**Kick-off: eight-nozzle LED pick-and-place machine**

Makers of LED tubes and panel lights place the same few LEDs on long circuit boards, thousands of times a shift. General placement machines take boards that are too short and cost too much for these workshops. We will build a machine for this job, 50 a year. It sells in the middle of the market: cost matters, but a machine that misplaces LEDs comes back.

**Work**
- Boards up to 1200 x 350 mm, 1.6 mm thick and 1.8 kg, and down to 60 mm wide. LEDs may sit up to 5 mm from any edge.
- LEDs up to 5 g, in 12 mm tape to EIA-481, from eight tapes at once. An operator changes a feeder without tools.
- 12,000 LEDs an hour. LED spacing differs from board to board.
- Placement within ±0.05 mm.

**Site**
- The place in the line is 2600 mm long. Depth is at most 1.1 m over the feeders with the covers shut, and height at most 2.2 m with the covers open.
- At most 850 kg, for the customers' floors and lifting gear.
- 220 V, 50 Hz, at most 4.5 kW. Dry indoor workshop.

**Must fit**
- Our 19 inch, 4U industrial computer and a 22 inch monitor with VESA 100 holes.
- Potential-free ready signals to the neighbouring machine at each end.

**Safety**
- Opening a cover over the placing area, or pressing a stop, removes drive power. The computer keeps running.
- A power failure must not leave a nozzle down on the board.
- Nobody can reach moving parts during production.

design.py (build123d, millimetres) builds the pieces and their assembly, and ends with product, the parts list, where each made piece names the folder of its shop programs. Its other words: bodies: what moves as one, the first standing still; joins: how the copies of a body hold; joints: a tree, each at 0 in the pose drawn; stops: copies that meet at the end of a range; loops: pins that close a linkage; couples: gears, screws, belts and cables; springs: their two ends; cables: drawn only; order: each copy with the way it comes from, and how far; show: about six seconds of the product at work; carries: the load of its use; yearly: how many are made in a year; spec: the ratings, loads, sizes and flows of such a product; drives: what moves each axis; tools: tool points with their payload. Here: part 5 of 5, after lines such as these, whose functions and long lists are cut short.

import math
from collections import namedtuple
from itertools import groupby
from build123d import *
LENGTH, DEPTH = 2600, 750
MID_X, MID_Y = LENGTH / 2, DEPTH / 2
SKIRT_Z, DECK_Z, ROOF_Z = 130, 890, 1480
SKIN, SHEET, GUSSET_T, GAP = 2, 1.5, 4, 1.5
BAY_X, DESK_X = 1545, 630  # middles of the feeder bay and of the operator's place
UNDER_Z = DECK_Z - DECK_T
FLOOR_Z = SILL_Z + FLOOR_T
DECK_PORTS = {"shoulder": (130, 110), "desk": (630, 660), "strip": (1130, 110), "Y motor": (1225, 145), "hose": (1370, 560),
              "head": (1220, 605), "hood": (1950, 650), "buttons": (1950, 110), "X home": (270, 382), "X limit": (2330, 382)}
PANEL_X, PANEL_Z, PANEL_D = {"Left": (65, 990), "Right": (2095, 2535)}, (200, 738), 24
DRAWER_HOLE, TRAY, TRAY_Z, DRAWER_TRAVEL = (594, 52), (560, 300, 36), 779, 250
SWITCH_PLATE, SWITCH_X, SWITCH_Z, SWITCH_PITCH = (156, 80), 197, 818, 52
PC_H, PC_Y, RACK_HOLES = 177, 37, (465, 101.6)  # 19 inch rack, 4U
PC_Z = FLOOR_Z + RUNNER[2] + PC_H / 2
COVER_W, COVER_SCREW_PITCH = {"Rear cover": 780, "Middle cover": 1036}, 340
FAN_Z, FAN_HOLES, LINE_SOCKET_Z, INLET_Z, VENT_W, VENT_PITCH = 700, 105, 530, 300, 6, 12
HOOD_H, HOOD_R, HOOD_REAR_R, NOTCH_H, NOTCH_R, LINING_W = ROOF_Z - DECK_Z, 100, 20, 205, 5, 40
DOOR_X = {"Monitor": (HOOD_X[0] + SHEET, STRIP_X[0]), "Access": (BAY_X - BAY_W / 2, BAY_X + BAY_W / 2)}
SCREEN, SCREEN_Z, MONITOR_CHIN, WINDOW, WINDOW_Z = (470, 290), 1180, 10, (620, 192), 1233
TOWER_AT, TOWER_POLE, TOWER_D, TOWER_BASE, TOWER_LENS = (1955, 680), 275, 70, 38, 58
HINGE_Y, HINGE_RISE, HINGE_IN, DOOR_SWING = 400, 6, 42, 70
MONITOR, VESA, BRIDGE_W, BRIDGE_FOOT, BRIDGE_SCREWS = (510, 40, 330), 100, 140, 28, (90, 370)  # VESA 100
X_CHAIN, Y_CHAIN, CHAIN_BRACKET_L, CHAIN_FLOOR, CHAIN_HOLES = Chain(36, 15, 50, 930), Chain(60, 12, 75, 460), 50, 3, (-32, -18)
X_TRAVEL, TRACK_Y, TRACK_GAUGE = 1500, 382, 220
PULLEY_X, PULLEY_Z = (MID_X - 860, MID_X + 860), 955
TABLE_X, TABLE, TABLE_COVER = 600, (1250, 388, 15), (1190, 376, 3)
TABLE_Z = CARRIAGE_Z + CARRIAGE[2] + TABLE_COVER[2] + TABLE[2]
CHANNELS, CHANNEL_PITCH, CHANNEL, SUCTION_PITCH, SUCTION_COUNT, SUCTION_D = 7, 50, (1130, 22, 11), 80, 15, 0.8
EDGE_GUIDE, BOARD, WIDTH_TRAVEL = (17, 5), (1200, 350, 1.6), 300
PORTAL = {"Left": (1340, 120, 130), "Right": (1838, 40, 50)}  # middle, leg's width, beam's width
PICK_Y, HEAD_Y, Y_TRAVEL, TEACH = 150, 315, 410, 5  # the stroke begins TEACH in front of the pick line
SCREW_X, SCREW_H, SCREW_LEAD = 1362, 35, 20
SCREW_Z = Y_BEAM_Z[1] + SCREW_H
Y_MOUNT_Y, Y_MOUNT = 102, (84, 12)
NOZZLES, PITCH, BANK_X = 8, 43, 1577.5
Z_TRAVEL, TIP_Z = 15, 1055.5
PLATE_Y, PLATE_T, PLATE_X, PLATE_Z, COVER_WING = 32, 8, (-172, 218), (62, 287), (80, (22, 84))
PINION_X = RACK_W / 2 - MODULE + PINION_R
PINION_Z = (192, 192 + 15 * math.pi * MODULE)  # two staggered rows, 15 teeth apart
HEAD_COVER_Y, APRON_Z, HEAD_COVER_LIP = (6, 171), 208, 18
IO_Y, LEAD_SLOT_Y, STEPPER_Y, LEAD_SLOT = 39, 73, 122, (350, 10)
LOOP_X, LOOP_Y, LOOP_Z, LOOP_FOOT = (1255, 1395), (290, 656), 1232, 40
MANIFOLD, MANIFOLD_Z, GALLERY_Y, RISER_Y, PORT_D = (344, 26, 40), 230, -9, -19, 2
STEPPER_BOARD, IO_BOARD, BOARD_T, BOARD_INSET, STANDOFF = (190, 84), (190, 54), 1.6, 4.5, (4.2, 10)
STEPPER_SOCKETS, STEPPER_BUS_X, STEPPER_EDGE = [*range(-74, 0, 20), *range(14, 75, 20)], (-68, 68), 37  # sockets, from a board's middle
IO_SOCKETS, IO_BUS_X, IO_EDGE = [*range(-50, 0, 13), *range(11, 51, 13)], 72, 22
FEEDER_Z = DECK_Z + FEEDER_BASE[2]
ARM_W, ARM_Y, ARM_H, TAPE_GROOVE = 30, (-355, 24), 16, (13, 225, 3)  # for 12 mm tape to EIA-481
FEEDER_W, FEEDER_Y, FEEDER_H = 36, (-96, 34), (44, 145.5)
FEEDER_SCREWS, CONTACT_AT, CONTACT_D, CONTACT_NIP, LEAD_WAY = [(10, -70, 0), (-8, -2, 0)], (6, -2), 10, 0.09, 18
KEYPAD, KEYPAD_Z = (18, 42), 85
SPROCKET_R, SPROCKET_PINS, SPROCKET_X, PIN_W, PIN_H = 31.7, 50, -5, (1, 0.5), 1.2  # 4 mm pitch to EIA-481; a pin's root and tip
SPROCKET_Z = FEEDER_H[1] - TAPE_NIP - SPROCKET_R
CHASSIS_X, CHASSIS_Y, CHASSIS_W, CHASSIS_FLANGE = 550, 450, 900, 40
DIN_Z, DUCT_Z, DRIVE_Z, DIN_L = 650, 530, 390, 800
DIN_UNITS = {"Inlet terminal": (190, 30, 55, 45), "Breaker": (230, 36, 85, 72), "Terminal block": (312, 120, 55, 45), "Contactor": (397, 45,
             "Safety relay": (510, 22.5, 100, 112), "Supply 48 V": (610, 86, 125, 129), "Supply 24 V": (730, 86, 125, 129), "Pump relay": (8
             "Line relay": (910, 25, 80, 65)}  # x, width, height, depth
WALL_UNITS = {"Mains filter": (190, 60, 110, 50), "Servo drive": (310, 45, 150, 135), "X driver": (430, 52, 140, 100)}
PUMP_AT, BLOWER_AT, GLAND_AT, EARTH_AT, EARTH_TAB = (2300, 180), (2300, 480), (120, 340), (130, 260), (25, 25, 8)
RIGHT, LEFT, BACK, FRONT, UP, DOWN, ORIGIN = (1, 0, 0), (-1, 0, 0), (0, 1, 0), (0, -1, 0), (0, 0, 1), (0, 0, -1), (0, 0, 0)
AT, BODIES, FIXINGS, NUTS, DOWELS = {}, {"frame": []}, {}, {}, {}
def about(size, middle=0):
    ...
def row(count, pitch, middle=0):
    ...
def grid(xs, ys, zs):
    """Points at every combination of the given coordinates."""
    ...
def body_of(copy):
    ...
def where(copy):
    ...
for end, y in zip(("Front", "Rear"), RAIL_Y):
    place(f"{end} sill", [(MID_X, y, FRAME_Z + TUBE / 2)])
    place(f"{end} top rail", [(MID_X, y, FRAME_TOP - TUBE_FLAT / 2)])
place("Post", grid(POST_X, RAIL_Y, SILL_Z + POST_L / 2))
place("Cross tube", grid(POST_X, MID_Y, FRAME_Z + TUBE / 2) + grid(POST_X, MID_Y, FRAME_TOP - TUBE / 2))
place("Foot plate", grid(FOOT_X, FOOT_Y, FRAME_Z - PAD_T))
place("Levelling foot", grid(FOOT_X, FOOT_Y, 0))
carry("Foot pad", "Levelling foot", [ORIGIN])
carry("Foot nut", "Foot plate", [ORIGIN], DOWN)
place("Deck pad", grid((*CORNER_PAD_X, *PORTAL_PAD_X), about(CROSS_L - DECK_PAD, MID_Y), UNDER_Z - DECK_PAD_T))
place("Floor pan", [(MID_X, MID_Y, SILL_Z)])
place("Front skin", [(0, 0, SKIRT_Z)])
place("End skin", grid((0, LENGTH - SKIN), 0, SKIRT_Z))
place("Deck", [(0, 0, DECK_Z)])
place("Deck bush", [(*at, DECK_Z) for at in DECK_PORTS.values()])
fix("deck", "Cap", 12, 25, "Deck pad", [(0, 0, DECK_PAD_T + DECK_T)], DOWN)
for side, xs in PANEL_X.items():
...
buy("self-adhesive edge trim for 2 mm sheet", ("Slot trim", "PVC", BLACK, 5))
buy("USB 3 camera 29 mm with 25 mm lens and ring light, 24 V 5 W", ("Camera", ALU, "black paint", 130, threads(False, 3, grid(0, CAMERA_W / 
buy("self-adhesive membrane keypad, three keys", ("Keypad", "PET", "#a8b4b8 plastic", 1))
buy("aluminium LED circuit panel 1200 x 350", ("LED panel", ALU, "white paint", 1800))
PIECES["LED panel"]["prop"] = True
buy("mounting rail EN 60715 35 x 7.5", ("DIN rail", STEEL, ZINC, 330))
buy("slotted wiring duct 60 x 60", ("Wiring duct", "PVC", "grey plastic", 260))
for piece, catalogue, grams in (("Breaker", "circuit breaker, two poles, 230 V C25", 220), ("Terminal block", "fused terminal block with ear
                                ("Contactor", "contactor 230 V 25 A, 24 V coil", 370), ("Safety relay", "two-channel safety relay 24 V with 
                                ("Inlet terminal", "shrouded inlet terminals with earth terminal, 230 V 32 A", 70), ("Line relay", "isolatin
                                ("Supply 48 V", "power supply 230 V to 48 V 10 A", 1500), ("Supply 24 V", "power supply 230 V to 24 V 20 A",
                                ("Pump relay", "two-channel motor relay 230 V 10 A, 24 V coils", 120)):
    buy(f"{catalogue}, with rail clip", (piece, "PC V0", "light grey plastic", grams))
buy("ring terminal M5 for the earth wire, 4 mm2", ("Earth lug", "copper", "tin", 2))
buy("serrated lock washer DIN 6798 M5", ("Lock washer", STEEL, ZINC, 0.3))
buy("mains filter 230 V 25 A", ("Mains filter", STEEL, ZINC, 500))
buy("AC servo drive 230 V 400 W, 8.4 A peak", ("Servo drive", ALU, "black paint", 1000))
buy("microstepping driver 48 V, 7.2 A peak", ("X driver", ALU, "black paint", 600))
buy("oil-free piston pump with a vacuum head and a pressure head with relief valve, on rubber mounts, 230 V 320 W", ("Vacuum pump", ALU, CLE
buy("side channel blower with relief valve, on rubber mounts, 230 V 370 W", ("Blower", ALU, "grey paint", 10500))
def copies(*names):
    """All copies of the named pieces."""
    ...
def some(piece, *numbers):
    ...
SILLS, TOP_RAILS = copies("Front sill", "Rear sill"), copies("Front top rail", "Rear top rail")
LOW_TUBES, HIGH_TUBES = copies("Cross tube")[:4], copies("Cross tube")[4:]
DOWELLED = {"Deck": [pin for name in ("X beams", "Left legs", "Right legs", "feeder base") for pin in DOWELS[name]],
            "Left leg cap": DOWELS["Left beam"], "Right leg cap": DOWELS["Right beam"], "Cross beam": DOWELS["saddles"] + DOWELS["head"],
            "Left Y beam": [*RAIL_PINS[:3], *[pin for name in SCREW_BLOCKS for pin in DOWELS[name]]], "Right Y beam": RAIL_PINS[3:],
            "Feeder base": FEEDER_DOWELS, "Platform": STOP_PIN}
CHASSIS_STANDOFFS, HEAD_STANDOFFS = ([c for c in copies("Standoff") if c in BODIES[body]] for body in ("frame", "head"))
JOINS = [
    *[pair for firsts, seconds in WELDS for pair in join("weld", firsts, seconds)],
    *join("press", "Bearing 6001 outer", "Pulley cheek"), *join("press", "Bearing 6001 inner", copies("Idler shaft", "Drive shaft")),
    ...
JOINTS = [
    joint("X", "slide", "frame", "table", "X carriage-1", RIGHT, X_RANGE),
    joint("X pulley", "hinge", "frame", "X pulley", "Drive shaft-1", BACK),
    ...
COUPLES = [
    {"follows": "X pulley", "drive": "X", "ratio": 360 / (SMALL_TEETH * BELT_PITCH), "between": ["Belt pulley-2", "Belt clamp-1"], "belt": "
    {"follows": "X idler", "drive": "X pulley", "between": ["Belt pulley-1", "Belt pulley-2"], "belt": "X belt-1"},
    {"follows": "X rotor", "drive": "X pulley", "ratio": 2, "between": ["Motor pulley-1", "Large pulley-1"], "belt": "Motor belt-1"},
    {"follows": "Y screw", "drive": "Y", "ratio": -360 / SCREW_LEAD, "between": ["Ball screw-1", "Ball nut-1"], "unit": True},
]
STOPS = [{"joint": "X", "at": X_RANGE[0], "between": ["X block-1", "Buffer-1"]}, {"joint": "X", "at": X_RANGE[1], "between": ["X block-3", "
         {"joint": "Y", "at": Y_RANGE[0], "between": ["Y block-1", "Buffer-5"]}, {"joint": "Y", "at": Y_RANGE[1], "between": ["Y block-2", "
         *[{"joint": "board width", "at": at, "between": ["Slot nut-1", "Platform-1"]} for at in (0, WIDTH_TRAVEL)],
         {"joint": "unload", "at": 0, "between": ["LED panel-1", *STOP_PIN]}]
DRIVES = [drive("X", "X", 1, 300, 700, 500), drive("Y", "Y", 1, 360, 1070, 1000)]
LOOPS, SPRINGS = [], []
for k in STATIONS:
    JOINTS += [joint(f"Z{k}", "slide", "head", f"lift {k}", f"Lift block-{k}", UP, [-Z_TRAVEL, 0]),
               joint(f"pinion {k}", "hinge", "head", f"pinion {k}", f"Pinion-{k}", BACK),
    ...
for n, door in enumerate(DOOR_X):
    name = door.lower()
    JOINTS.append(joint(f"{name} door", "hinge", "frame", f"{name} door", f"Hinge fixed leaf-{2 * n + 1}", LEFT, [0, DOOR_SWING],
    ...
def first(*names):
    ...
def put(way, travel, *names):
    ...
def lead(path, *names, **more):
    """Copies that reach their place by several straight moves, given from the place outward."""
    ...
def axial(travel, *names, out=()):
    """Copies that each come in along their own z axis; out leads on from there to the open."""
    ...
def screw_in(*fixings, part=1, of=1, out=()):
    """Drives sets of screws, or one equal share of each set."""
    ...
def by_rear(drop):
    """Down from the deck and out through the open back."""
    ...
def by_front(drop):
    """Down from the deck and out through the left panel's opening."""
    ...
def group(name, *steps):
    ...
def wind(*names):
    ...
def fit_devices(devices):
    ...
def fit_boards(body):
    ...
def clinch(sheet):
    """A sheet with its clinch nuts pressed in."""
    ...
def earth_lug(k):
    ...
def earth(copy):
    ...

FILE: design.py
def build_cover(k, cover):
    sockets = [axial(20, f"Line socket-{k}"), axial(20, f"Socket nut-{k}")] if cover.startswith("Rear") else []
    return (group(f"cover {k}", first(cover), earth(cover), *sockets, axial(20, f"Fan-{k}"), screw_in("fans", part=k, of=3), axial(12, NUTS["fans"][4 * k - 4:4 * k]))
            + put(BACK, 50, f"@cover {k}"))


def build_panel(n, side):
    return (group(f"{side} panel", first(f"{side} panel"), lead([(0, 0, 12), (0, 40, 0)], some("Panel pin", 2 * n - 1, 2 * n)), earth(f"{side} panel-1"))
            + lead([(0, 0, 14), (0, -100, 0)], f"@{side} panel", turn={"at": [0, 0, PANEL_Z[0] + GAP], "axis": list(RIGHT), "angle": 5}))


def build_pulley_unit(n, shaft):
    steps = [first(shaft), axial(10, f"Belt pulley key-{n}"), put(FRONT, 70, f"Belt pulley-{n}"), screw_in("Belt pulley", part=n, of=2)]
    for k, way in ((2 * n - 1, FRONT), (2 * n, BACK)):
        steps += [put(way, 60, f"Bearing 6001 inner-{k}", f"Bearing 6001 outer-{k}"), put(way, 60, f"Pulley cheek-{k}")]
    return group(shaft, *steps, put(DOWN, 20, f"Pulley base-{n}"), screw_in("cheeks", part=n, of=2)) + put(UP, 150, f"@{shaft}")


def build_stop(k):
    return group(f"stop {k}", first(f"Stop block-{k}"), axial(20, f"Buffer-{k}")) + put(UP, 80, f"@stop {k}")


def build_limit(k):
    return (group(f"limit {k}", first(f"Switch bracket-{k}"), axial(40, f"Limit switch-{k}"), axial(30, f"Limit nut-{k}"))
            + put(where(f"Switch bracket-{k}").z_axis.direction, 30, f"@limit {k}") + screw_in("switch brackets", part=k, of=4))


def build_leg(side, n):
    return group(f"{side} leg {n}", first(f"{side} leg foot-{n}"), put(UP, 20, f"{side} leg-{n}"), put(UP, 20, f"{side} leg cap-{n}")) + put(UP, 200, f"@{side} leg {n}")


def build_spindle(k):
    share = {"part": k, "of": NOZZLES}
    return group(f"slide {k}", first(f"Lift slide-{k}"), put(BACK, 20, f"Rack-{k}"), screw_in("racks", **share), axial(10, SLIDE_POSTS[k - 1]))


def build_feeder(k):
    share = {"part": k, "of": NOZZLES}
    return group(f"feeder {k}", first(f"Feeder body-{k}"), put(RIGHT, 40, f"Feeder motor-{k}", f"Feeder rotor-{k}"), screw_in("feeder motors", **share),
                 put(LEFT, 20, f"Sprocket-{k}"), screw_in("sprockets", **share), put(LEFT, 30, f"Film spool-{k}"), put(LEFT, 40, f"Spool pin-{k}"), wind(f"Spool belt-{k}"),
                 put(UP, 10, f"Tape cover-{k}"), screw_in("tape covers", **share), put(FRONT, 10, f"Keypad-{k}"), put(DOWN, 10, f"Feeder riser-{k}"),
                 put(DOWN, 10, f"Feeder arm-{k}"), screw_in("feeder bodies", **share), put(DOWN, 20, f"Feeder plug-{k}"),
                 put(UP, 10, some("Tape keeper", 2 * k - 1, 2 * k)), screw_in("keepers", **share)
                 ) + lead([(0, 0, 8), (0, -250, 0)], f"@feeder {k}")


def build_shoulder(n, side, inward):
    return (group(f"{side} shoulder", first(f"Shoulder end-{n}"), put(inward, 20, some("Lug", 2 * n - 1, 2 * n)), put(inward, 100, f"{side} shoulder"),
                  fit_devices(SHOULDER_DEVICES if side == "Left" else [])) + put(UP, 200, f"@{side} shoulder"))


def build_door(n, door, seat, *steps):
    return group(f"{door} door", first(f"{door} door"), lead([(0, 30, -2), (0, 420, -2)], f"{door} cheek"), put(BACK, 40, f"{door} hinge bar"), put(BACK, 20, seat),
                 earth(f"{door} door-1"), *steps, put(FRONT, 20, f"Handle-{n}"), screw_in(f"{door} handle")) + put(FRONT, 450, f"@{door} door")


LUG_SCREWS, NUT_SCREWS = FIXINGS["lugs"].copies, FIXINGS["ball nut"].copies
# Every screw on a moving body, a motor or a pump, and every set screw and shoulder screw, goes in with medium threadlocker.
ORDER = sum([
    # Welded base
    first("Front sill"), put(BACK, 20, LOW_TUBES), put(BACK, 20, "Rear sill"), put(DOWN, 20, "Foot plate"), put(UP, 20, "Post"),
    group("floor", clinch("Floor pan"), earth("Floor pan-1")), put(UP, 700, "@floor"),
    put(UP, 700, "Computer runner", "Rack angle"), put(UP, 20, TOP_RAILS), put(UP, 80, HIGH_TUBES), put(UP, 30, "Deck pad"),
    put(LEFT, 20, "End skin-1"), put(RIGHT, 20, "End skin-2"), group("front", clinch("Front skin"), put(BACK, 10, "Computer reveal")), put(FRONT, 50, "@front"),
    put(BACK, 800, "Panel stop", "Latch keeper"),
    *[group(f"foot {k}", first(f"Levelling foot-{k}", f"Foot pad-{k}"), put(UP, 50, f"Foot nut-{k}")) + put(DOWN, 40, f"@foot {k}") for k in range(1, 9)],
    axial(20, "Mains gland"), axial(20, "Gland nut"), put(UP, 700, "Vacuum pump", "Blower"), screw_in("Vacuum pump", "Blower"),
    group("electrical panel", clinch("Chassis"), put(BACK, 20, CHASSIS_STANDOFFS), axial(20, "DIN rail", "Wiring duct", *WALL_UNITS), earth_lug(len(EARTHED) + 1),
          screw_in("DIN rail", "Wiring duct", *WALL_UNITS), axial(20, *DIN_UNITS), fit_boards("frame")),
    put(UP, 700, "@electrical panel"), screw_in("chassis foot"), put(UP, 30, "Deck"), screw_in("deck"), put(UP, 30, "Deck bush", DOWELLED["Deck"]), screw_in("chassis top", out=by_rear(60)),
    put(FRONT, 500, "Computer"), screw_in("computer"), lead([(0, 0, -70), (0, 600, 0)], "Tape chute"), screw_in("tape chute", out=by_rear(60)),
    group("switch plate", first("Switch plate"), earth("Switch plate-1"), fit_devices(BASE_DEVICES)), put(FRONT, 60, "@switch plate"), screw_in("switch plate"),
    lead(by_front(160), "Drawer hanger"), screw_in("hangers", out=by_front(160)),
    group("drawer", first("Drawer tray"), put(FRONT, 20, "Drawer front"), put(FRONT, 20, "Handle-3"), screw_in("drawer handle"),
          put(LEFT, 50, "Slide channel-1", "Slide runner-1"), put(RIGHT, 50, "Slide channel-2", "Slide runner-2"), screw_in("slide runners"), put(UP, 60, "Keyboard", "Mouse")),
    put(FRONT, 330, "@drawer"), screw_in("slide channels", out=by_front(100)),
    # X axis
    build_pulley_unit(1, "Idler shaft"), build_pulley_unit(2, "Drive shaft"), screw_in("pulley bases"), put(UP, 100, "Tension block"), screw_in("tension block", "tensioner"),
    axial(10, "Large pulley key"), put(BACK, 40, "Large pulley"), screw_in("Large pulley"), lead([(0, 0, -100), (0, 420, 0)], "X motor bracket"), screw_in("X motor bracket", out=by_rear(130)),
    group("X motor", first("X motor", "X rotor"), axial(10, "Motor pulley key")), lead([(0, -45, 0), (0, 0, -150), (0, 520, 0)], "@X motor"),
    screw_in("X motor", out=[(0, -120, 0), *by_rear(170)]), axial(60, NUTS["X motor"], out=by_rear(100)),
    put(BACK, 340, "Motor pulley"), screw_in("Motor pulley"), wind("Motor belt"), wind("X belt"),
    put(UP, 120, "X beam"), screw_in("X beams"), put(UP, 30, "X rail"), screw_in("X rails"), put(LEFT, 600, some("X block", 3, 4)), put(LEFT, 120, some("X block", 1, 2)),
    *[build_stop(k) for k in (1, 2, 3, 4)], screw_in("stop blocks", part=1, of=2), build_limit(1), build_limit(2),
    put(UP, 150, "Chain trough"), put(UP, 150, "X chain bracket-1"), screw_in("chain trough"), screw_in("X chain", part=1, of=2),
    lead([(0, 0, -3), (0, -40, 0), (0, 0, 80)], "Belt jaw"), put(UP, 50, "Belt clamp"), screw_in("belt jaw"), put(UP, 20, "X carriage"), screw_in("X blocks", "belt clamp"),
    build_shoulder(1, "Left", RIGHT), build_shoulder(2, "Right", LEFT), axial(25, LUG_SCREWS[:4], out=by_rear(60)),
    group("platform cover", first("Platform cover"), axial(20, "Hose elbow"), axial(20, "Elbow nut")),
    group("platform", first("Platform"), put(UP, 20, STOP_PIN), put(DOWN, 20, "@platform cover"), screw_in("platform cover"),
          put(DOWN, 20, "X chain bracket-2"), screw_in("X chain", part=2, of=2),
          put(UP, 20, "Front guide", "Rear guide"), put(DOWN, 20, "Slot nut"), screw_in("front guide", "rear guide")),
    put(UP, 60, "@platform"), screw_in("platform"), put(UP, 20, "LED panel"),
    # Portals and Y axis
    *[build_leg(side, n) for side in PORTAL for n in (1, 2)], screw_in("Left legs", "Right legs"), put(UP, 20, DOWELS["Left beam"], DOWELS["Right beam"]),
    put(UP, 20, "Feeder base"), screw_in("feeder base"), put(UP, 30, FEEDER_DOWELS, "Feeder socket"), *[build_feeder(k) for k in STATIONS], screw_in("feeders"),
    group("left beam", first("Left Y beam"), put(UP, 20, DOWELLED["Left Y beam"])),
    group("Y screw", first("Ball screw", "Ball nut"), put(FRONT, 60, "Y fixed block"),
          *[put(FRONT, 60, f"Bearing 7002 inner-{k}", f"Bearing 7002 outer-{k}") for k in (2, 1)], put(FRONT, 40, "Lock nut"), put(FRONT, 40, "Bearing cap"),
          screw_in("bearing cap"), put(FRONT, 30, "Coupling"), put(BACK, 20, "Bearing 6002 inner", "Bearing 6002 outer"), put(BACK, 20, "Y end block"),
          put(DOWN, 20, "@left beam"), put(UP, 80, "Y motor mount"), screw_in("Y fixed block", "Y end block", "Y motor mount"), axial(20, "Work lamp-1"), screw_in("lamps", part=1, of=2)),
    group("right beam", first("Right Y beam"), put(UP, 20, DOWELLED["Right Y beam"]), axial(20, "Work lamp-2"), screw_in("lamps", part=2, of=2)),
    put(UP, 60, "@Y screw"), put(UP, 60, "@right beam"), screw_in("Left beam", "Right beam"), put(FRONT, 120, "Y motor", "Y rotor"), screw_in("Y motor"),
    put(UP, 80, "Y rail"), screw_in("Y rails"), put(BACK, 490, some("Y block", 1, 3)), put(BACK, 390, some("Y block", 2, 4)),
    *[build_stop(k) for k in (5, 6, 7, 8)], screw_in("stop blocks", part=2, of=2), build_limit(3), build_limit(4),
    group("cross beam", first("Cross beam"), axial(60, DOWELLED["Cross beam"]), put(DOWN, 50, "Saddle"), screw_in("saddles")),
    lead([(0, -12, 0), (0, 0, 80)], "@cross beam"), screw_in("Y blocks"), axial(60, NUT_SCREWS[0::2], out=[(0, 0, 120)]), axial(60, NUT_SCREWS[1::2], out=[(0, 0, 120)]),
    # Head
    *[build_spindle(k) for k in STATIONS],
    group("valve bank", clinch("Head cover"), put(UP, 20, "Slot trim"), put(DOWN, 20, HEAD_STANDOFFS), put(FRONT, 20, "Manifold"), screw_in("manifold"), axial(20, "Vacuum filter", "Pressure sensor", "Gallery plug", "Blow plug"),
          axial(20, "Valve", "Hose nipple", "Blow valve"), screw_in("valves"), put(UP, 30, "Y chain bracket-2"), screw_in("Y chain", part=2, of=2)),
    group("head", first("Head plate"), put(BACK, 40, "Lift motor", "Lift rotor"), screw_in("lift motors"), axial(20, "Lift rail", PLATE_POSTS), screw_in("lift rails"),
          put(DOWN, 80, "Lift block"), axial(20, "Stop bar"), screw_in("stop bars"), put(BACK, 20, "Home switch"), put(BACK, 50, "Home nut"), axial(30, "Pinion"), screw_in("pinions"), put(FRONT, 40, "Lift spring"),
          *[put(FRONT, 40, f"@slide {k}") for k in STATIONS], screw_in("lift slides"), lead([(0, 0, 26), (0, -50, 0)], "Turn motor", "Turn rotor", "Air swivel"), screw_in("turn motors"),
          put(DOWN, 20, "Nozzle holder"), screw_in("holders"), put(DOWN, 20, "Nozzle seal"), put(DOWN, 20, "Nozzle"),
          put(FRONT, 60, "Camera spacer", "Camera arm"), put(FRONT, 60, "Camera", "Ring light"), screw_in("camera", "camera arm", "front camera"),
          put(UP, 120, "@valve bank"), screw_in("head cover"), fit_boards("head")),
    put(FRONT, 520, "@head"), screw_in("head"),
    group("shelf", clinch("Loop shelf")), lead([(-160, 0, 0), (0, 0, 300)], "@shelf"), screw_in("loop shelf"), put(BACK, 380, "Y chain bracket-1"),
    screw_in("Y chain", part=1, of=2, out=[(0, 380, 0)]),
    # Hood
    group("hood", first("Hood roof"), put(FRONT, 40, *ROOF_BARS), put(DOWN, 20, "Tower plate"), earth("Hood roof-1"), put(FRONT, 400, "Hood rib"), put(LEFT, 20, "Hood end-1"), put(RIGHT, 20, "Hood end-2"),
          put(DOWN, HOOD_H, "Strut plate"), axial(20, "Strut boss"), put(DOWN, 60, "Door stop"), put(FRONT, 60, "Switch tab"), put(FRONT, 420, "Button strip", "Right hood"), put(DOWN, 20, some("Lug", *range(5, 11))),
          lead([(0, 0, 50), (500, 0, 0), (0, 0, -300)], "Notch lining-1"), lead([(0, 0, 50), (-200, 0, 0), (0, 0, -300)], "Notch lining-2"),
          put(FRONT, 50, "Door bumper"), axial(90, "Door switch"), axial(60, "Switch nut"), axial(10, "Stop disc", "Button bezel"), fit_devices(HOOD_DEVICES),
          put(UP, 20, "Tower pole", "Tower green", "Tower red", "Tower cap"), screw_in("tower"), axial(15, "Tower bush"),
          build_door(1, "Monitor", "Monitor bar", put(BACK, 420, "Monitor", "Screen"), put(BACK, 420, "Monitor bridge"), screw_in("bridge", "monitor")),
          build_door(2, "Access", "Window frame", axial(20, "Window"), axial(20, "Window strip"), screw_in("window")),
          put(UP, 20, "Hinge fixed leaf", "Hinge door leaf"), screw_in("fixed leaves", "door leaves"),
          *[lead([(s * 30, 0, 0), (s * 70, 60, 0), (0, 0, -HOOD_H)], f"{door} strut tube-{k}", f"{door} strut rod-{k}") for door in DOOR_X for k, s in ((1, 1), (2, -1))],
          axial(60, "Strut pin", out=[(0, 60, 0), (0, 0, -HOOD_H)])),
    put(UP, 600, "@hood"), axial(25, LUG_SCREWS[4], out=by_front(160)), axial(25, LUG_SCREWS[5:], out=by_rear(60)),
    # Panels and covers
    build_panel(1, "Left"), build_panel(2, "Right"), put(FRONT, 40, "Latch", "Latch spindle"),
    *[lead([(0, 35, 0), *out], f"Latch yoke-{k}") + screw_in("yokes", part=k, of=4, out=out)
      + lead([(0, 35, 0), *out], f"Latch cam-{k}") + lead([(0, 35, 0), *out], f"Cam washer-{k}") + screw_in("cams", part=k, of=4, out=out)
      for k, out in enumerate(([(0, 60, 0), (MID_X - 100 - at.position.X, 0, 0), (0, DEPTH, 0)] for at in AT["Latch"]), 1)],
    *[build_cover(k, cover) for k, cover in enumerate(copies(*COVER_W), 1)], screw_in(*COVER_W),
], [])


# ---------------------------------------------------------------- Cables and hoses
POWER, SIGNAL, EARTH, HOSE = "black rubber", "grey plastic", "#7fb020 plastic", "#3080d8 plastic"


def cable(d, finish, *runs):
    """A cable along runs (body, corners), with its corners rounded; between two runs it hangs free."""
    through = []
    for body, corners in runs:
        corners = [Vector(c) for c, _ in groupby(tuple(c) for c in corners)]
        legs = [b - a for a, b in zip(corners, corners[1:])]
        for k, (start, leg) in enumerate(zip(corners, legs)):
            bent = (k > 0, k < len(legs) - 1)
            back = min(3.5 * d, leg.length / max(sum(bent), 1))
            for along in sorted({round(back * bent[0], 2), round(leg.length - back * bent[1], 2)}):
                through.append([body, list(start + leg.normalized() * along), list(leg.normalized())])
    return {"d": d, "finish": finish, "through": through}


def fixed(d, finish, *corners):
    return cable(d, finish, ("frame", corners))


def terminal(piece, slot=0, depth=28):
    """From a unit on the electrical panel into the duct, through the nearest of its slots or a later one."""
    x, width, height, _ = {**DIN_UNITS, **WALL_UNITS}[piece]
    x = CHASSIS_X + 40 * (math.floor((x - CHASSIS_X) / 40) + slot)
    return [(x, CHASSIS_Y - depth, z) for z in (DIN_Z - height / 2 if piece in DIN_UNITS else DRIVE_Z + height / 2, DUCT_Z)]


def socket(board, x, y):
    """A socket on a circuit board, and the point above it where its lead turns."""
    return [tuple((where(board) * Pos(x, y, z)).position) for z in (BOARD_T, 30)]


def panel_socket(board, x, y):
    """From a socket of a board on the electrical panel into the duct's open front."""
    x, y, z = socket(board, x, y)[0]
    return [(x, y, z), (x, CHASSIS_Y - 80, z), (x, CHASSIS_Y - 80, DUCT_Z), (x, CHASSIS_Y - 40, DUCT_Z)]


def trunk(lane, x, y):
    """Out of the duct's right end, down to the floor pan, and along its back to a point."""
    drop, rear, floor = 1010 + lane, 680 - 3 * lane, FLOOR_Z + 8
    return [(drop, CHASSIS_Y - 30, DUCT_Z), (drop, CHASSIS_Y - 30, floor), (drop, y if y > 595 else rear, floor), *([] if y > 595 else [(x, rear, floor)]), (x, y, floor)]


def riser(lane, port, z, aside=0):
    """By the trunk up through one of the deck's ports."""
    x, y = DECK_PORTS[port]
    return [*trunk(lane, x + aside, y), (x + aside, y, z)]


def leftward(y, z):
    """Out of the duct's left end, and along the end wall."""
    return [(75, CHASSIS_Y - 30, DUCT_Z), (75, y, DUCT_Z), (75, y, z)]


def behind(copy, depth, lead_in=25):
    """Into the back of a panel device or a switch."""
    return [tuple((where(copy) * Pos(0, 0, -z)).position) for z in (depth + lead_in, depth)]


def from_computer(x, to_x, to_y):
    """From the computer's back along the floor pan to a point."""
    return [(x, PC_Y + 450, PC_Z), (x, 560, PC_Z), (x, 560, FLOOR_Z + 8), (to_x, 560, FLOOR_Z + 8), (to_x, to_y, FLOOR_Z + 8)]


def in_chain(axis, chain, aside, lead_out=CHAIN_BRACKET_L):
    """A lane of an energy chain: from the fixed bracket round the bend, and on through the moving bracket."""
    start, end = AT[f"{axis} chain bracket"]
    moving, low, high = (start.inverse() * end).position.X, chain.pivot, chain.pivot + 2 * chain.radius
    centre, reach = (chain.length - math.pi * chain.radius + moving) / 2, chain.radius / math.cos(math.pi / 8)
    bend = [(centre + reach * math.cos(a), low + chain.radius + reach * math.sin(a)) for a in row(4, math.pi / 4)]
    runs = [(-lead_out, low), *bend, (centre, high)], [(moving + low, high), (moving - lead_out, high)]
    return [[tuple((start * Pos(x, aside, z)).position) for x, z in run] for run in runs]


def head_port(k):
    return (DECK_PORTS["head"][0] + HEAD_LINES[k][1], DECK_PORTS["head"][1])


def to_head(k, finish, start, end):
    """Up through the deck behind the track, onto the shelf and through the head's energy chain."""
    d, lane = HEAD_LINES[k]
    lower, upper = in_chain("Y", Y_CHAIN, lane)
    (x, _, low), high, turn_y = lower[0], upper[0][2], LOOP_Y[0] + 30 + lane
    return cable(d, finish, ("frame", [*start, (*head_port(k), low), (head_port(k)[0], turn_y, low), (x, turn_y, low), *lower]),
                 ("head", [*upper, (x, HEAD_Y - 5, high), *end]))


def to_lug(k, lead_in=22):
    """Into the barrel of an earth lug."""
    return [tuple((where(f"Earth lug-{k}") * Pos(-18 - x, 0, 3)).position) for x in (lead_in, 0)]


def io_in(board, k):
    return (f"IO board-{board}", IO_SOCKETS[k], IO_EDGE)


def io_out(board, k):
    return (f"IO board-{board}", IO_SOCKETS[k], -IO_EDGE)


def io_bus(board, k=0):
    return (f"IO board-{board}", IO_BUS_X, (IO_EDGE, -IO_EDGE)[k])


def motor_out(board, k):
    return (f"Stepper board-{board}", STEPPER_SOCKETS[k], -STEPPER_EDGE)


def motor_bus(board, k=0):
    return (f"Stepper board-{board}", STEPPER_BUS_X[k], STEPPER_EDGE)


def into(*place):
    return socket(*place)[::-1]


HEAD_LINES = [(10, 16), (8, 6), (6, -2), (6, -9), (6, -16)]  # diameter and lane of the supply, vacuum, blow-off and two camera lines
COVER_X, COVER_Z, BLOW_INLET = BANK_X + PLATE_X[0], TIP_Z + PLATE_Z[1], where("Blow valve-1").position - (46, 0, 0)
NIPPLE, HEAD_FEED = where("Hose nipple-1").position + (18, 0, 0), Vector(socket(*motor_bus(1, 1))[0])
MAINS_IN = Vector(DIN_UNITS["Inlet terminal"][0], CHASSIS_Y - 18, DIN_Z + DIN_UNITS["Inlet terminal"][2] / 2)
HOSE_FOOT, (HOSE_LOWER, HOSE_UPPER) = Vector(DECK_PORTS["hose"][0] - 20, DECK_PORTS["hose"][1], FLOOR_Z + 40), in_chain("X", X_CHAIN, 0)
CABLES = [
    # Mains
    fixed(14, POWER, (GLAND_AT[0], DEPTH - 80, 7), (*GLAND_AT, 7), (*GLAND_AT, 770), MAINS_IN + (0, 0, 90), MAINS_IN),

    *[fixed(12, POWER, *terminal(unit), *leftward(y, SWITCH_Z - 40), *behind("Main switch-1", 45, 50)) for unit, y in (("Inlet terminal", 175), ("Breaker", 160))],
    *[fixed(12, POWER, *terminal(unit), *terminal("Mains filter")[::-1]) for unit in ("Breaker", "Terminal block")],
    *[fixed(6, POWER, *terminal(*a), *terminal(*b)[::-1]) for a, b in (
        (("Terminal block", 1), ("Contactor",)), (("Contactor",), ("Contactor", 1)), (("Contactor", 1), ("Servo drive",)),
        (("Contactor", 1), ("Supply 48 V",)), (("Supply 48 V", 1), ("X driver",)), (("Terminal block", 1), ("Supply 24 V",)), (("Terminal block", 1), ("Pump relay",)),
        (("Supply 24 V", 1), ("Terminal block", 1)), (("Terminal block", 1), ("Safety relay",)), (("Safety relay",), ("Contactor",)), (("Safety relay",), ("Contactor", 1)))],
    fixed(7, POWER, *terminal("Terminal block", 1), *trunk(1, BAY_X + 170, 560), (BAY_X + 170, 560, PC_Z), (BAY_X + 170, PC_Y + 450, PC_Z)),
    fixed(7, POWER, *terminal("Pump relay"), *trunk(2, 2480, PUMP_AT[1]), (2480, PUMP_AT[1], FLOOR_Z + 80), (PUMP_AT[0] + 120, PUMP_AT[1], FLOOR_Z + 80)),
    fixed(7, POWER, *terminal("Pump relay"), *trunk(3, 2495, BLOWER_AT[1]), (2495, BLOWER_AT[1], FLOOR_Z + 212), (BLOWER_AT[0] + 100, BLOWER_AT[1], FLOOR_Z + 212)),
    # Earth: electrical panel, switch plate, frame, lower panels, rear covers, hood, and a strap over each door's hinge
    fixed(4, EARTH, *terminal("Terminal block"), *leftward(*to_lug(13)[1][1:]), to_lug(13)[1]),
    *[fixed(4, EARTH, *terminal("Terminal block"), *leftward(145, z - 40), (x, 145, z - 40), (x, y, z - 40), *to_lug(12)) for x, y, z in to_lug(12)[:1]],
    *[fixed(4, EARTH, *terminal("Terminal block"), *leftward(y, to_lug(k)[0][2]), *to_lug(k)) for k, y in ((1, 390), (2, 120), (4, 650))],
    *[fixed(4, EARTH, *terminal("Terminal block"), *trunk(24, x, y), (x, y, z), *to_lug(k, 30)) for k, y in ((3, 120), (5, 660), (6, 660)) for x, _, z in to_lug(k, 30)[:1]],
    fixed(4, EARTH, *terminal("Terminal block"), *leftward(DECK_PORTS["desk"][1], 780), *[(DESK_X + 12, DECK_PORTS["desk"][1], z) for z in (780, 1000)], *to_lug(7)),
    *[cable(4, EARTH, ("frame", to_lug(k + 1, 40)[::-1]), (body_of(f"Earth lug-{k}"), to_lug(k, 40))) for k in (8, 10)],
    # X and Y: motors, encoder, step pulses, limit switches
    fixed(7, POWER, *terminal("X driver", 0, 42), *trunk(4, 2090, 322), (2090, 322, 660), (PULLEY_X[1], 322, 660), (PULLEY_X[1], 322, X_MOTOR_Z - 62)),
    *[fixed(7, finish, *terminal("Servo drive", 0, 42), *riser(5 + k, "Y motor", 1040, 10 * k), (DECK_PORTS["Y motor"][0] + 10, y, SCREW_Z), (SCREW_X - 48, y, SCREW_Z))
      for k, (finish, y) in enumerate(zip((POWER, SIGNAL), about(12, Y_MOUNT_Y - 65)))],
    *[fixed(6, SIGNAL, *start, *trunk(7 + k, x, 560), (x, 560, PC_Z), (x, PC_Y + 450, PC_Z))
      for k, (start, x) in enumerate(zip((terminal("X driver"), terminal("Servo drive"), panel_socket(*io_bus(1))), row(3, 20, BAY_X)))],
    *[fixed(4, SIGNAL, *panel_socket(*io_in(1, k)), *way, (*way[-1][:2], at.position.Z), *behind(f"Limit switch-{k + 1}", 30))
      for k, (at, way) in enumerate(zip(AT["Limit switch"], (
          [*leftward(TRACK_Y, 800), (*DECK_PORTS["X home"], 800)], [*trunk(10, 2465, TRACK_Y), (2465, TRACK_Y, 800), (*DECK_PORTS["X limit"], 800)],
          trunk(11, DECK_PORTS["Y motor"][0] - 6, DECK_PORTS["Y motor"][1] + 14), trunk(12, DECK_PORTS["head"][0], DECK_PORTS["head"][1] + 14))))],
    # 24 V and the CAN bus
    *[fixed(5, POWER, *terminal(*source), *panel_socket(*board)[::-1]) for source, board in ((("Terminal block", 1), io_bus(1)), (("Contactor", 1), motor_bus(1)))],
    *[fixed(5, SIGNAL, *socket(*a), *into(*b)) for a, b in ((io_bus(1, 1), io_bus(2, 1)), (io_bus(2), motor_bus(1)))],
    to_head(0, POWER, [HEAD_FEED, HEAD_FEED - (0, 100, 0), (1023, HEAD_FEED.Y - 100, HEAD_FEED.Z), (1023, HEAD_FEED.Y - 100, FLOOR_Z + 8), *trunk(13, *head_port(0))[2:]],
            [(COVER_X + 7, HEAD_Y - 5, COVER_Z + 100), (COVER_X + 7, HEAD_Y + STEPPER_Y, COVER_Z + 100), *into(*motor_bus(2))]),
    *[cable(5, SIGNAL, ("head", [*socket(*a), *into(*b)])) for a, b in ((motor_bus(2, 1), motor_bus(3)), (motor_bus(3, 1), io_bus(4)), (io_bus(4, 1), io_bus(3, 1)))],
    # Stop circuit, buttons, lamps, fans and line sockets
    *[fixed(4, SIGNAL, *start, *riser(15, port, where(copy).position.Z, aside), *behind(copy, depth)) for copy, depth, start, port, aside in (
        ("Emergency stop-1", 50, terminal("Safety relay"), "strip", -6), ("Emergency stop-2", 50, terminal("Safety relay"), "buttons", -6),
        ("Green button-1", 45, terminal("Safety relay"), "strip", 0), ("Red button-1", 45, terminal("Safety relay"), "strip", 6),
        ("Green button-1", 45, panel_socket(*io_out(2, 1)), "strip", -12),
        ("Green button-2", 45, panel_socket(*io_in(1, 4)), "buttons", 0), ("Red button-2", 45, terminal("Safety relay"), "buttons", 6))],
    *[fixed(4, SIGNAL, *terminal("Safety relay", 0, 42), *riser(16 + k, port, 1100, 12), (*tail[0][:2], 1100), *tail)
      for k, port in enumerate(("strip", "buttons"), 1) for tail in [behind(f"Door switch-{k}", 35)]],
    *[fixed(4, SIGNAL, *panel_socket(*signal)[:3], *terminal(unit)[::-1]) for unit, signals in (
        ("Safety relay", [io_in(1, 6)]), ("Contactor", [io_in(1, 7)]), ("Pump relay", [io_out(1, 4), io_out(1, 5)]),
        ("Line relay", [io_out(1, 6), io_out(1, 7), io_in(2, 4), io_in(2, 5)])) for signal in signals],
    *[fixed(4, SIGNAL, *panel_socket(*io_out(1, k)), *riser(19, "hood", 1300, aside), *grid(TOWER_AT[0] + aside, TOWER_AT[1], (1400, ROOF_Z + TOWER_POLE))) for k, aside in enumerate(about(5))],
    *[fixed(4, SIGNAL, *panel_socket(*io_out(1, 1 + k)), *riser(19 + k, port, 1072, -8), (x, 150, 1072), (x, where(f"Work lamp-{k}").position.Y - 200, 1072))
      for k, (port, (x, _, _)) in enumerate(zip(("Y motor", "buttons"), PORTAL.values()), 1)],
    fixed(4, SIGNAL, *panel_socket(*io_out(2, 3)), *leftward(660, FAN_Z), (200, 735, FAN_Z), (where("Fan-1").position.X - 60, 735, FAN_Z)),
    *[fixed(4, SIGNAL, *panel_socket(*io_out(2, 4 + k)), *trunk(22, x - 140, 670), (x - 140, 670, 600), (x - 140, 735, FAN_Z), (x - 60, 735, FAN_Z))
      for k, x in enumerate(fan.position.X for fan in AT["Fan"][1:])],
    *[fixed(4, SIGNAL, *panel_socket(*io_in(2, k)), *leftward(130, 780), (x, 112, 850), (x, 112, DECK_Z + 14), *behind(copy, 45, 15))
      for k, (copy, x) in enumerate(zip(("Selector-1", "Jog button-1", "Selector-2", "Jog button-2"), row(4, 6, DECK_PORTS["shoulder"][0] - 6)))],
    fixed(5, SIGNAL, *terminal("Line relay"), *leftward(670, LINE_SOCKET_Z), *behind("Line socket-1", 14, 66)),
    fixed(5, SIGNAL, *terminal("Line relay"), *trunk(23, where("Line socket-2").position.X, 670), *behind("Line socket-2", 14, 66)),
    # keyboard, mouse, USB sockets and cameras
    *[cable(d, POWER, ("frame", [*start, (x, DECK_PORTS["desk"][1], 1440), (x, HINGE_Y + 90, 1440)]),
            ("monitor door", [(x, HINGE_Y - 110, 1455), (x + 100, 90, 1440), (x + 100, 90, SCREEN_Z + 100), (x + 100, SHEET + MONITOR[1], SCREEN_Z + 100)]))
      for d, x, start in ((8, DESK_X, from_computer(BAY_X - 60, *DECK_PORTS["desk"])),
                          (5, DESK_X - 12, [*terminal("Terminal block", 1), *leftward(DECK_PORTS["desk"][1], 795), (DESK_X - 12, DECK_PORTS["desk"][1], 795)]))],
    *[cable(3, POWER, ("frame", [*from_computer(BAY_X - 80 - 10 * k, 1025, 370), (1025, 370, 830), (x + 60, 370, 830)]), ("drawer", [(x, 300, 815), (x, y + 30, TRAY_Z + 10), (x, y, TRAY_Z + 10)]))
      for k, (x, y) in enumerate(((DESK_X - 45, 177.5), (DESK_X + 228, 165)))],
    *[fixed(4, POWER, *from_computer(BAY_X - 100 - 10 * k, 1025, 200), (x, 200, FLOOR_Z + 8), (x, 200, SWITCH_Z), (x, 33, SWITCH_Z)) for k, x in enumerate((SWITCH_X, SWITCH_X + SWITCH_PITCH))],
    *[to_head(3 + k, POWER, from_computer(BAY_X - 130 - 10 * k, *head_port(3 + k)), [(COVER_X, y - 5, COVER_Z + 62), (x - 6, y - 5, COVER_Z + 62), (x - 6, y - 5, z + 21)])
      for k, (x, y, z) in enumerate(at.position for at in AT["Camera"])],
    *[cable(2.5, SIGNAL, ("head", [*socket(*io_out(4, 7 - k)), (x + 7, y - 20, COVER_Z + 55), (x + 7, y - 20, z)])) for k, (x, y, z) in enumerate(at.position for at in AT["Ring light"])],
    # Vacuum and blow-off for the nozzles, and vacuum for the platform
    *[to_head(k, HOSE, [(x, PUMP_AT[1] + 60, FLOOR_Z + 160), (x, y, FLOOR_Z + 160), (1900 + 12 * k, y, FLOOR_Z + 8), (1900 + 12 * k, y + 230, FLOOR_Z + 8),
                        (head_port(k)[0], y + 230, FLOOR_Z + 8), (*head_port(k), FLOOR_Z + 8)], end) for k, x, y, end in (
        (1, PUMP_AT[0] - 80, 300, [(COVER_X, NIPPLE.Y, COVER_Z + 80), (NIPPLE.X + 45, NIPPLE.Y, COVER_Z + 80), NIPPLE + (45, 0, 0), NIPPLE]),
        (2, PUMP_AT[0] + 80, 312, [(BLOW_INLET.X - 45, BLOW_INLET.Y - 15, COVER_Z + 20), BLOW_INLET - (45, 0, 0), BLOW_INLET]))],
    cable(2.5, SIGNAL, ("head", [*socket(*io_out(4, 0)), (COVER_X - 20, BLOW_INLET.Y, COVER_Z + 35), BLOW_INLET + (26, 0, 8)])),
    cable(16, HOSE, ("frame", [(BLOWER_AT[0] - 120, BLOWER_AT[1] + 35, HOSE_FOOT.Z), (2000, BLOWER_AT[1] + 35, HOSE_FOOT.Z), HOSE_FOOT + (500, 25, 0), HOSE_FOOT + (0, 25, 0),
                               (HOSE_FOOT.X, HOSE_FOOT.Y, HOSE_LOWER[0][2]), *HOSE_LOWER]),
          ("table", [*HOSE_UPPER, where("Hose elbow-1").position + (30, 0, -X_CHAIN.pivot)])),  # spiral-reinforced, for a bend of R32

    # The side bands of both energy chains
    *[cable(4, BLACK, *zip(("frame", body), in_chain(axis, chain, aside, 0))) for axis, chain, body in (("X", X_CHAIN, "table"), ("Y", Y_CHAIN, "head"))
      for aside in about(chain.width - 4)],
]
for k, x in enumerate(STATION_X):
    lift, slot_y, motor_top = f"lift {k + 1}", HEAD_Y + LEAD_SLOT_Y, TIP_Z + PINION_Z[k % 2] + 29
    bore_y, manifold_z, contact = HEAD_Y + HEAD_COVER_Y[0] + RISER_Y, TIP_Z + MANIFOLD_Z, (x + CONTACT_AT[0], PICK_Y + CONTACT_AT[1])
    CABLES += [
        cable(3, POWER, ("head", [(x + PINION_X, slot_y, motor_top), (x + PINION_X, slot_y, COVER_Z + 40), *into(*motor_out(2, k))])),
        cable(3, POWER, (lift, [(x, HEAD_Y - 18, TIP_Z + 100), (x, HEAD_Y - 18, TIP_Z + 145)]),
              ("head", [(x - 14, HEAD_Y - 55, manifold_z - 40), (x - 14, HEAD_Y - 55, COVER_Z + 48), (x - 14, slot_y - 20, COVER_Z + 48), *into(*motor_out(3, k))])),
        cable(3.5, SIGNAL, ("head", [*behind(f"Home switch-{k + 1}", 25, 19)[::-1], (x, slot_y, COVER_Z + 40), *into(*io_in(4, k))])),
        *[cable(1.5, finish, ("head", [(x + 5 + pin, bore_y - 16, manifold_z + 42), (x + 5 + pin, bore_y - 16, COVER_Z + 40), *into("IO board-3", IO_SOCKETS[k] + pin, -IO_EDGE)]))
          for pin, finish in zip(about(2.5), ("red plastic", BLACK))],
        cable(2.5, SIGNAL, ("head", [(x, bore_y, manifold_z - 34), (x, bore_y, manifold_z - 47), (x + 20, bore_y - 16, manifold_z - 47), (x + 20, bore_y - 16, COVER_Z + 40), *into(*io_in(3, k))])),
        cable(4, HOSE, ("head", [(x, bore_y, manifold_z + 48), (x, bore_y, manifold_z + 67), (x, HEAD_Y - 60, manifold_z + 67), (x, HEAD_Y - 60, manifold_z - 10)]),
              (lift, [(x, HEAD_Y, TIP_Z + 149), (x, HEAD_Y, TIP_Z + 145)])),
        fixed(3, POWER, *panel_socket(*motor_out(1, k)), *trunk(k, MID_X, 100 + 5 * k), (MID_X, 100 + 5 * k, 830), (contact[0], 100 + 5 * k, 830), (*contact, 850), (*contact, UNDER_Z)),
        fixed(3, POWER, (*contact, FEEDER_Z + ARM_H), (*contact, FEEDER_Z + FEEDER_H[0] + 10), (x + 10, PICK_Y, FEEDER_Z + SPROCKET_Z - 29)),
        fixed(1, SIGNAL, *[(x + dx, PICK_Y + y, FEEDER_Z + KEYPAD_Z - 10) for dx, y in ((KEYPAD[0] / 2, FEEDER_Y[0] - 0.6), (17, FEEDER_Y[0] - 2), (17, -5), (CONTACT_AT[0], -5))],
              (contact[0], PICK_Y - 5, FEEDER_Z + ARM_H)),
    ]


# ---------------------------------------------------------------- The machine at work
def every(axis, value):
    return {f"{axis}{k}": value for k in STATIONS}


def cycle(n, x, y):
    """Picks eight LEDs at once while the platform moves on, then turns and places them while the tapes advance 8 mm."""
    pick, put_down = ([{"move": every("Z", z - TIP_Z), "seconds": 0.2}, {"move": every("Z", 0), "seconds": 0.2}]
                      for z in (FEEDER_Z + SPROCKET_Z + SPROCKET_R, TABLE_Z + BOARD[2] + 0.8))
    return [{"move": {"X": x, "Y": PICK_Y - HEAD_Y, **every("R", 0)}, "seconds": 0.7}, *pick,
            {"move": {"Y": y, **every("R", 180), **every("feed ", n * 2 * 360 / SPROCKET_PINS)}, "seconds": 0.6}, *put_down]


product = {
    "name": "Eight-nozzle LED pick-and-place machine",
    "yearly": 50,
    "pieces": PIECES,
    "bodies": BODIES,
    "joins": JOINS,
    "joints": JOINTS,
    "couples": COUPLES,
    "loops": LOOPS,
    "stops": STOPS,
    "springs": SPRINGS,
    "drives": DRIVES,
    "tools": [*[{"on": nozzle, "at": list(where(nozzle).position), "payload_kg": 0.005} for nozzle in copies("Nozzle")],
              {"on": "Platform-1", "at": [TABLE_X, TRACK_Y, TABLE_Z], "payload_kg": 1.8}],
    "carries": [{"on": ["Platform-1"], "newtons": 18}],
    # Rails
    #   220 V 20 A    4 mm2 from the cord through inlet terminals, main switch, breaker C25 and filter to the fused terminals:
    #                 the computer, the 24 V supply, and the pump relay for pump and blower
    #   220 V 6 A     fused terminals, both contactors in series: the servo drive and the 48 V supply
    #   48 V 10 A     48 V supply: the X driver (set to 5.6 A peak)
    #   24 V 8 A      24 V supply, a 10 A fuse, the third poles of both contactors: motor power of the three stepper boards (1.5 A peak a channel)
    #   24 V 3 A      24 V supply, a 4 A fuse: board logic, valves, sensors, lamps and fans
    #   24 V 2 A      24 V supply, a 4 A fuse: safety relay, contactor coils and monitor
    # Drivers and inputs; one cable with both 24 V rails and the CAN bus runs from board to board
    #   The bus ends in 120 ohms on the computer's card and on IO board 3, the only board whose terminator is switched on.
    #   X motor: X driver.  Y motor and its encoder: servo drive.  Both take step pulses from the computer. No axis has a brake.
    #   Feeder motors and keypads: stepper board 1, through the feeder sockets.  Lift motors: stepper board 2.  Turn motors: stepper board 3.
    #   IO board 1: in, four limit switches, start (the right green button), and the state of the safety relay and of the contactors;
    #               out, two tower lamps, two work lamps, the pump relay's two coils and the line relay's two.
    #   IO board 2: shoulder switches, the line relay's two inputs, the reset button's lamp and the fans.  IO board 3: pressure sensors and valves.
    #   IO board 4: home switches, blow valve and ring lights.  The other sockets of IO boards 1, 2 and 4 are spare.
    #   The line sockets see only the line relay's potential-free contacts and coils.
    #   Both emergency stops, both door switches and both red buttons drop the safety relay, whose outputs hold the contactors. It closes again only
    #   when the left green button is pressed and let go, in series with both contactors' break contacts. The computer stays on, ends the job and homes all axes.
    "cables": CABLES,
    "order": ORDER,
    "show": [{"move": {"access door": DOOR_SWING, "drawer": DRAWER_TRAVEL}, "seconds": 0.8}, {"move": {"access door": 0}, "seconds": 0.6},
             *cycle(1, 560, TRACK_Y + 3 * CHANNEL_PITCH - HEAD_Y), *cycle(2, 560 + NOZZLES * PITCH, TRACK_Y - HEAD_Y),
             {"move": {"X": X_TRAVEL, "Y": 0, "drawer": 0}, "seconds": 1.2}],
    "spec": {"grams": 700000, "size": [LENGTH, None, None], "volts": 220, "watts": 4500, "mates": [["Monitor bridge-1", "VESA 100"]],
             "flows": [{"of": "air", "bar": 0.15, "in": [TABLE_X, TRACK_Y, TABLE_Z - TABLE[2] + CHANNEL[2] / 2], "out": list(where("Hose elbow-1").position + (0, 0, -X_CHAIN.pivot)), "bore": 5}]},
}
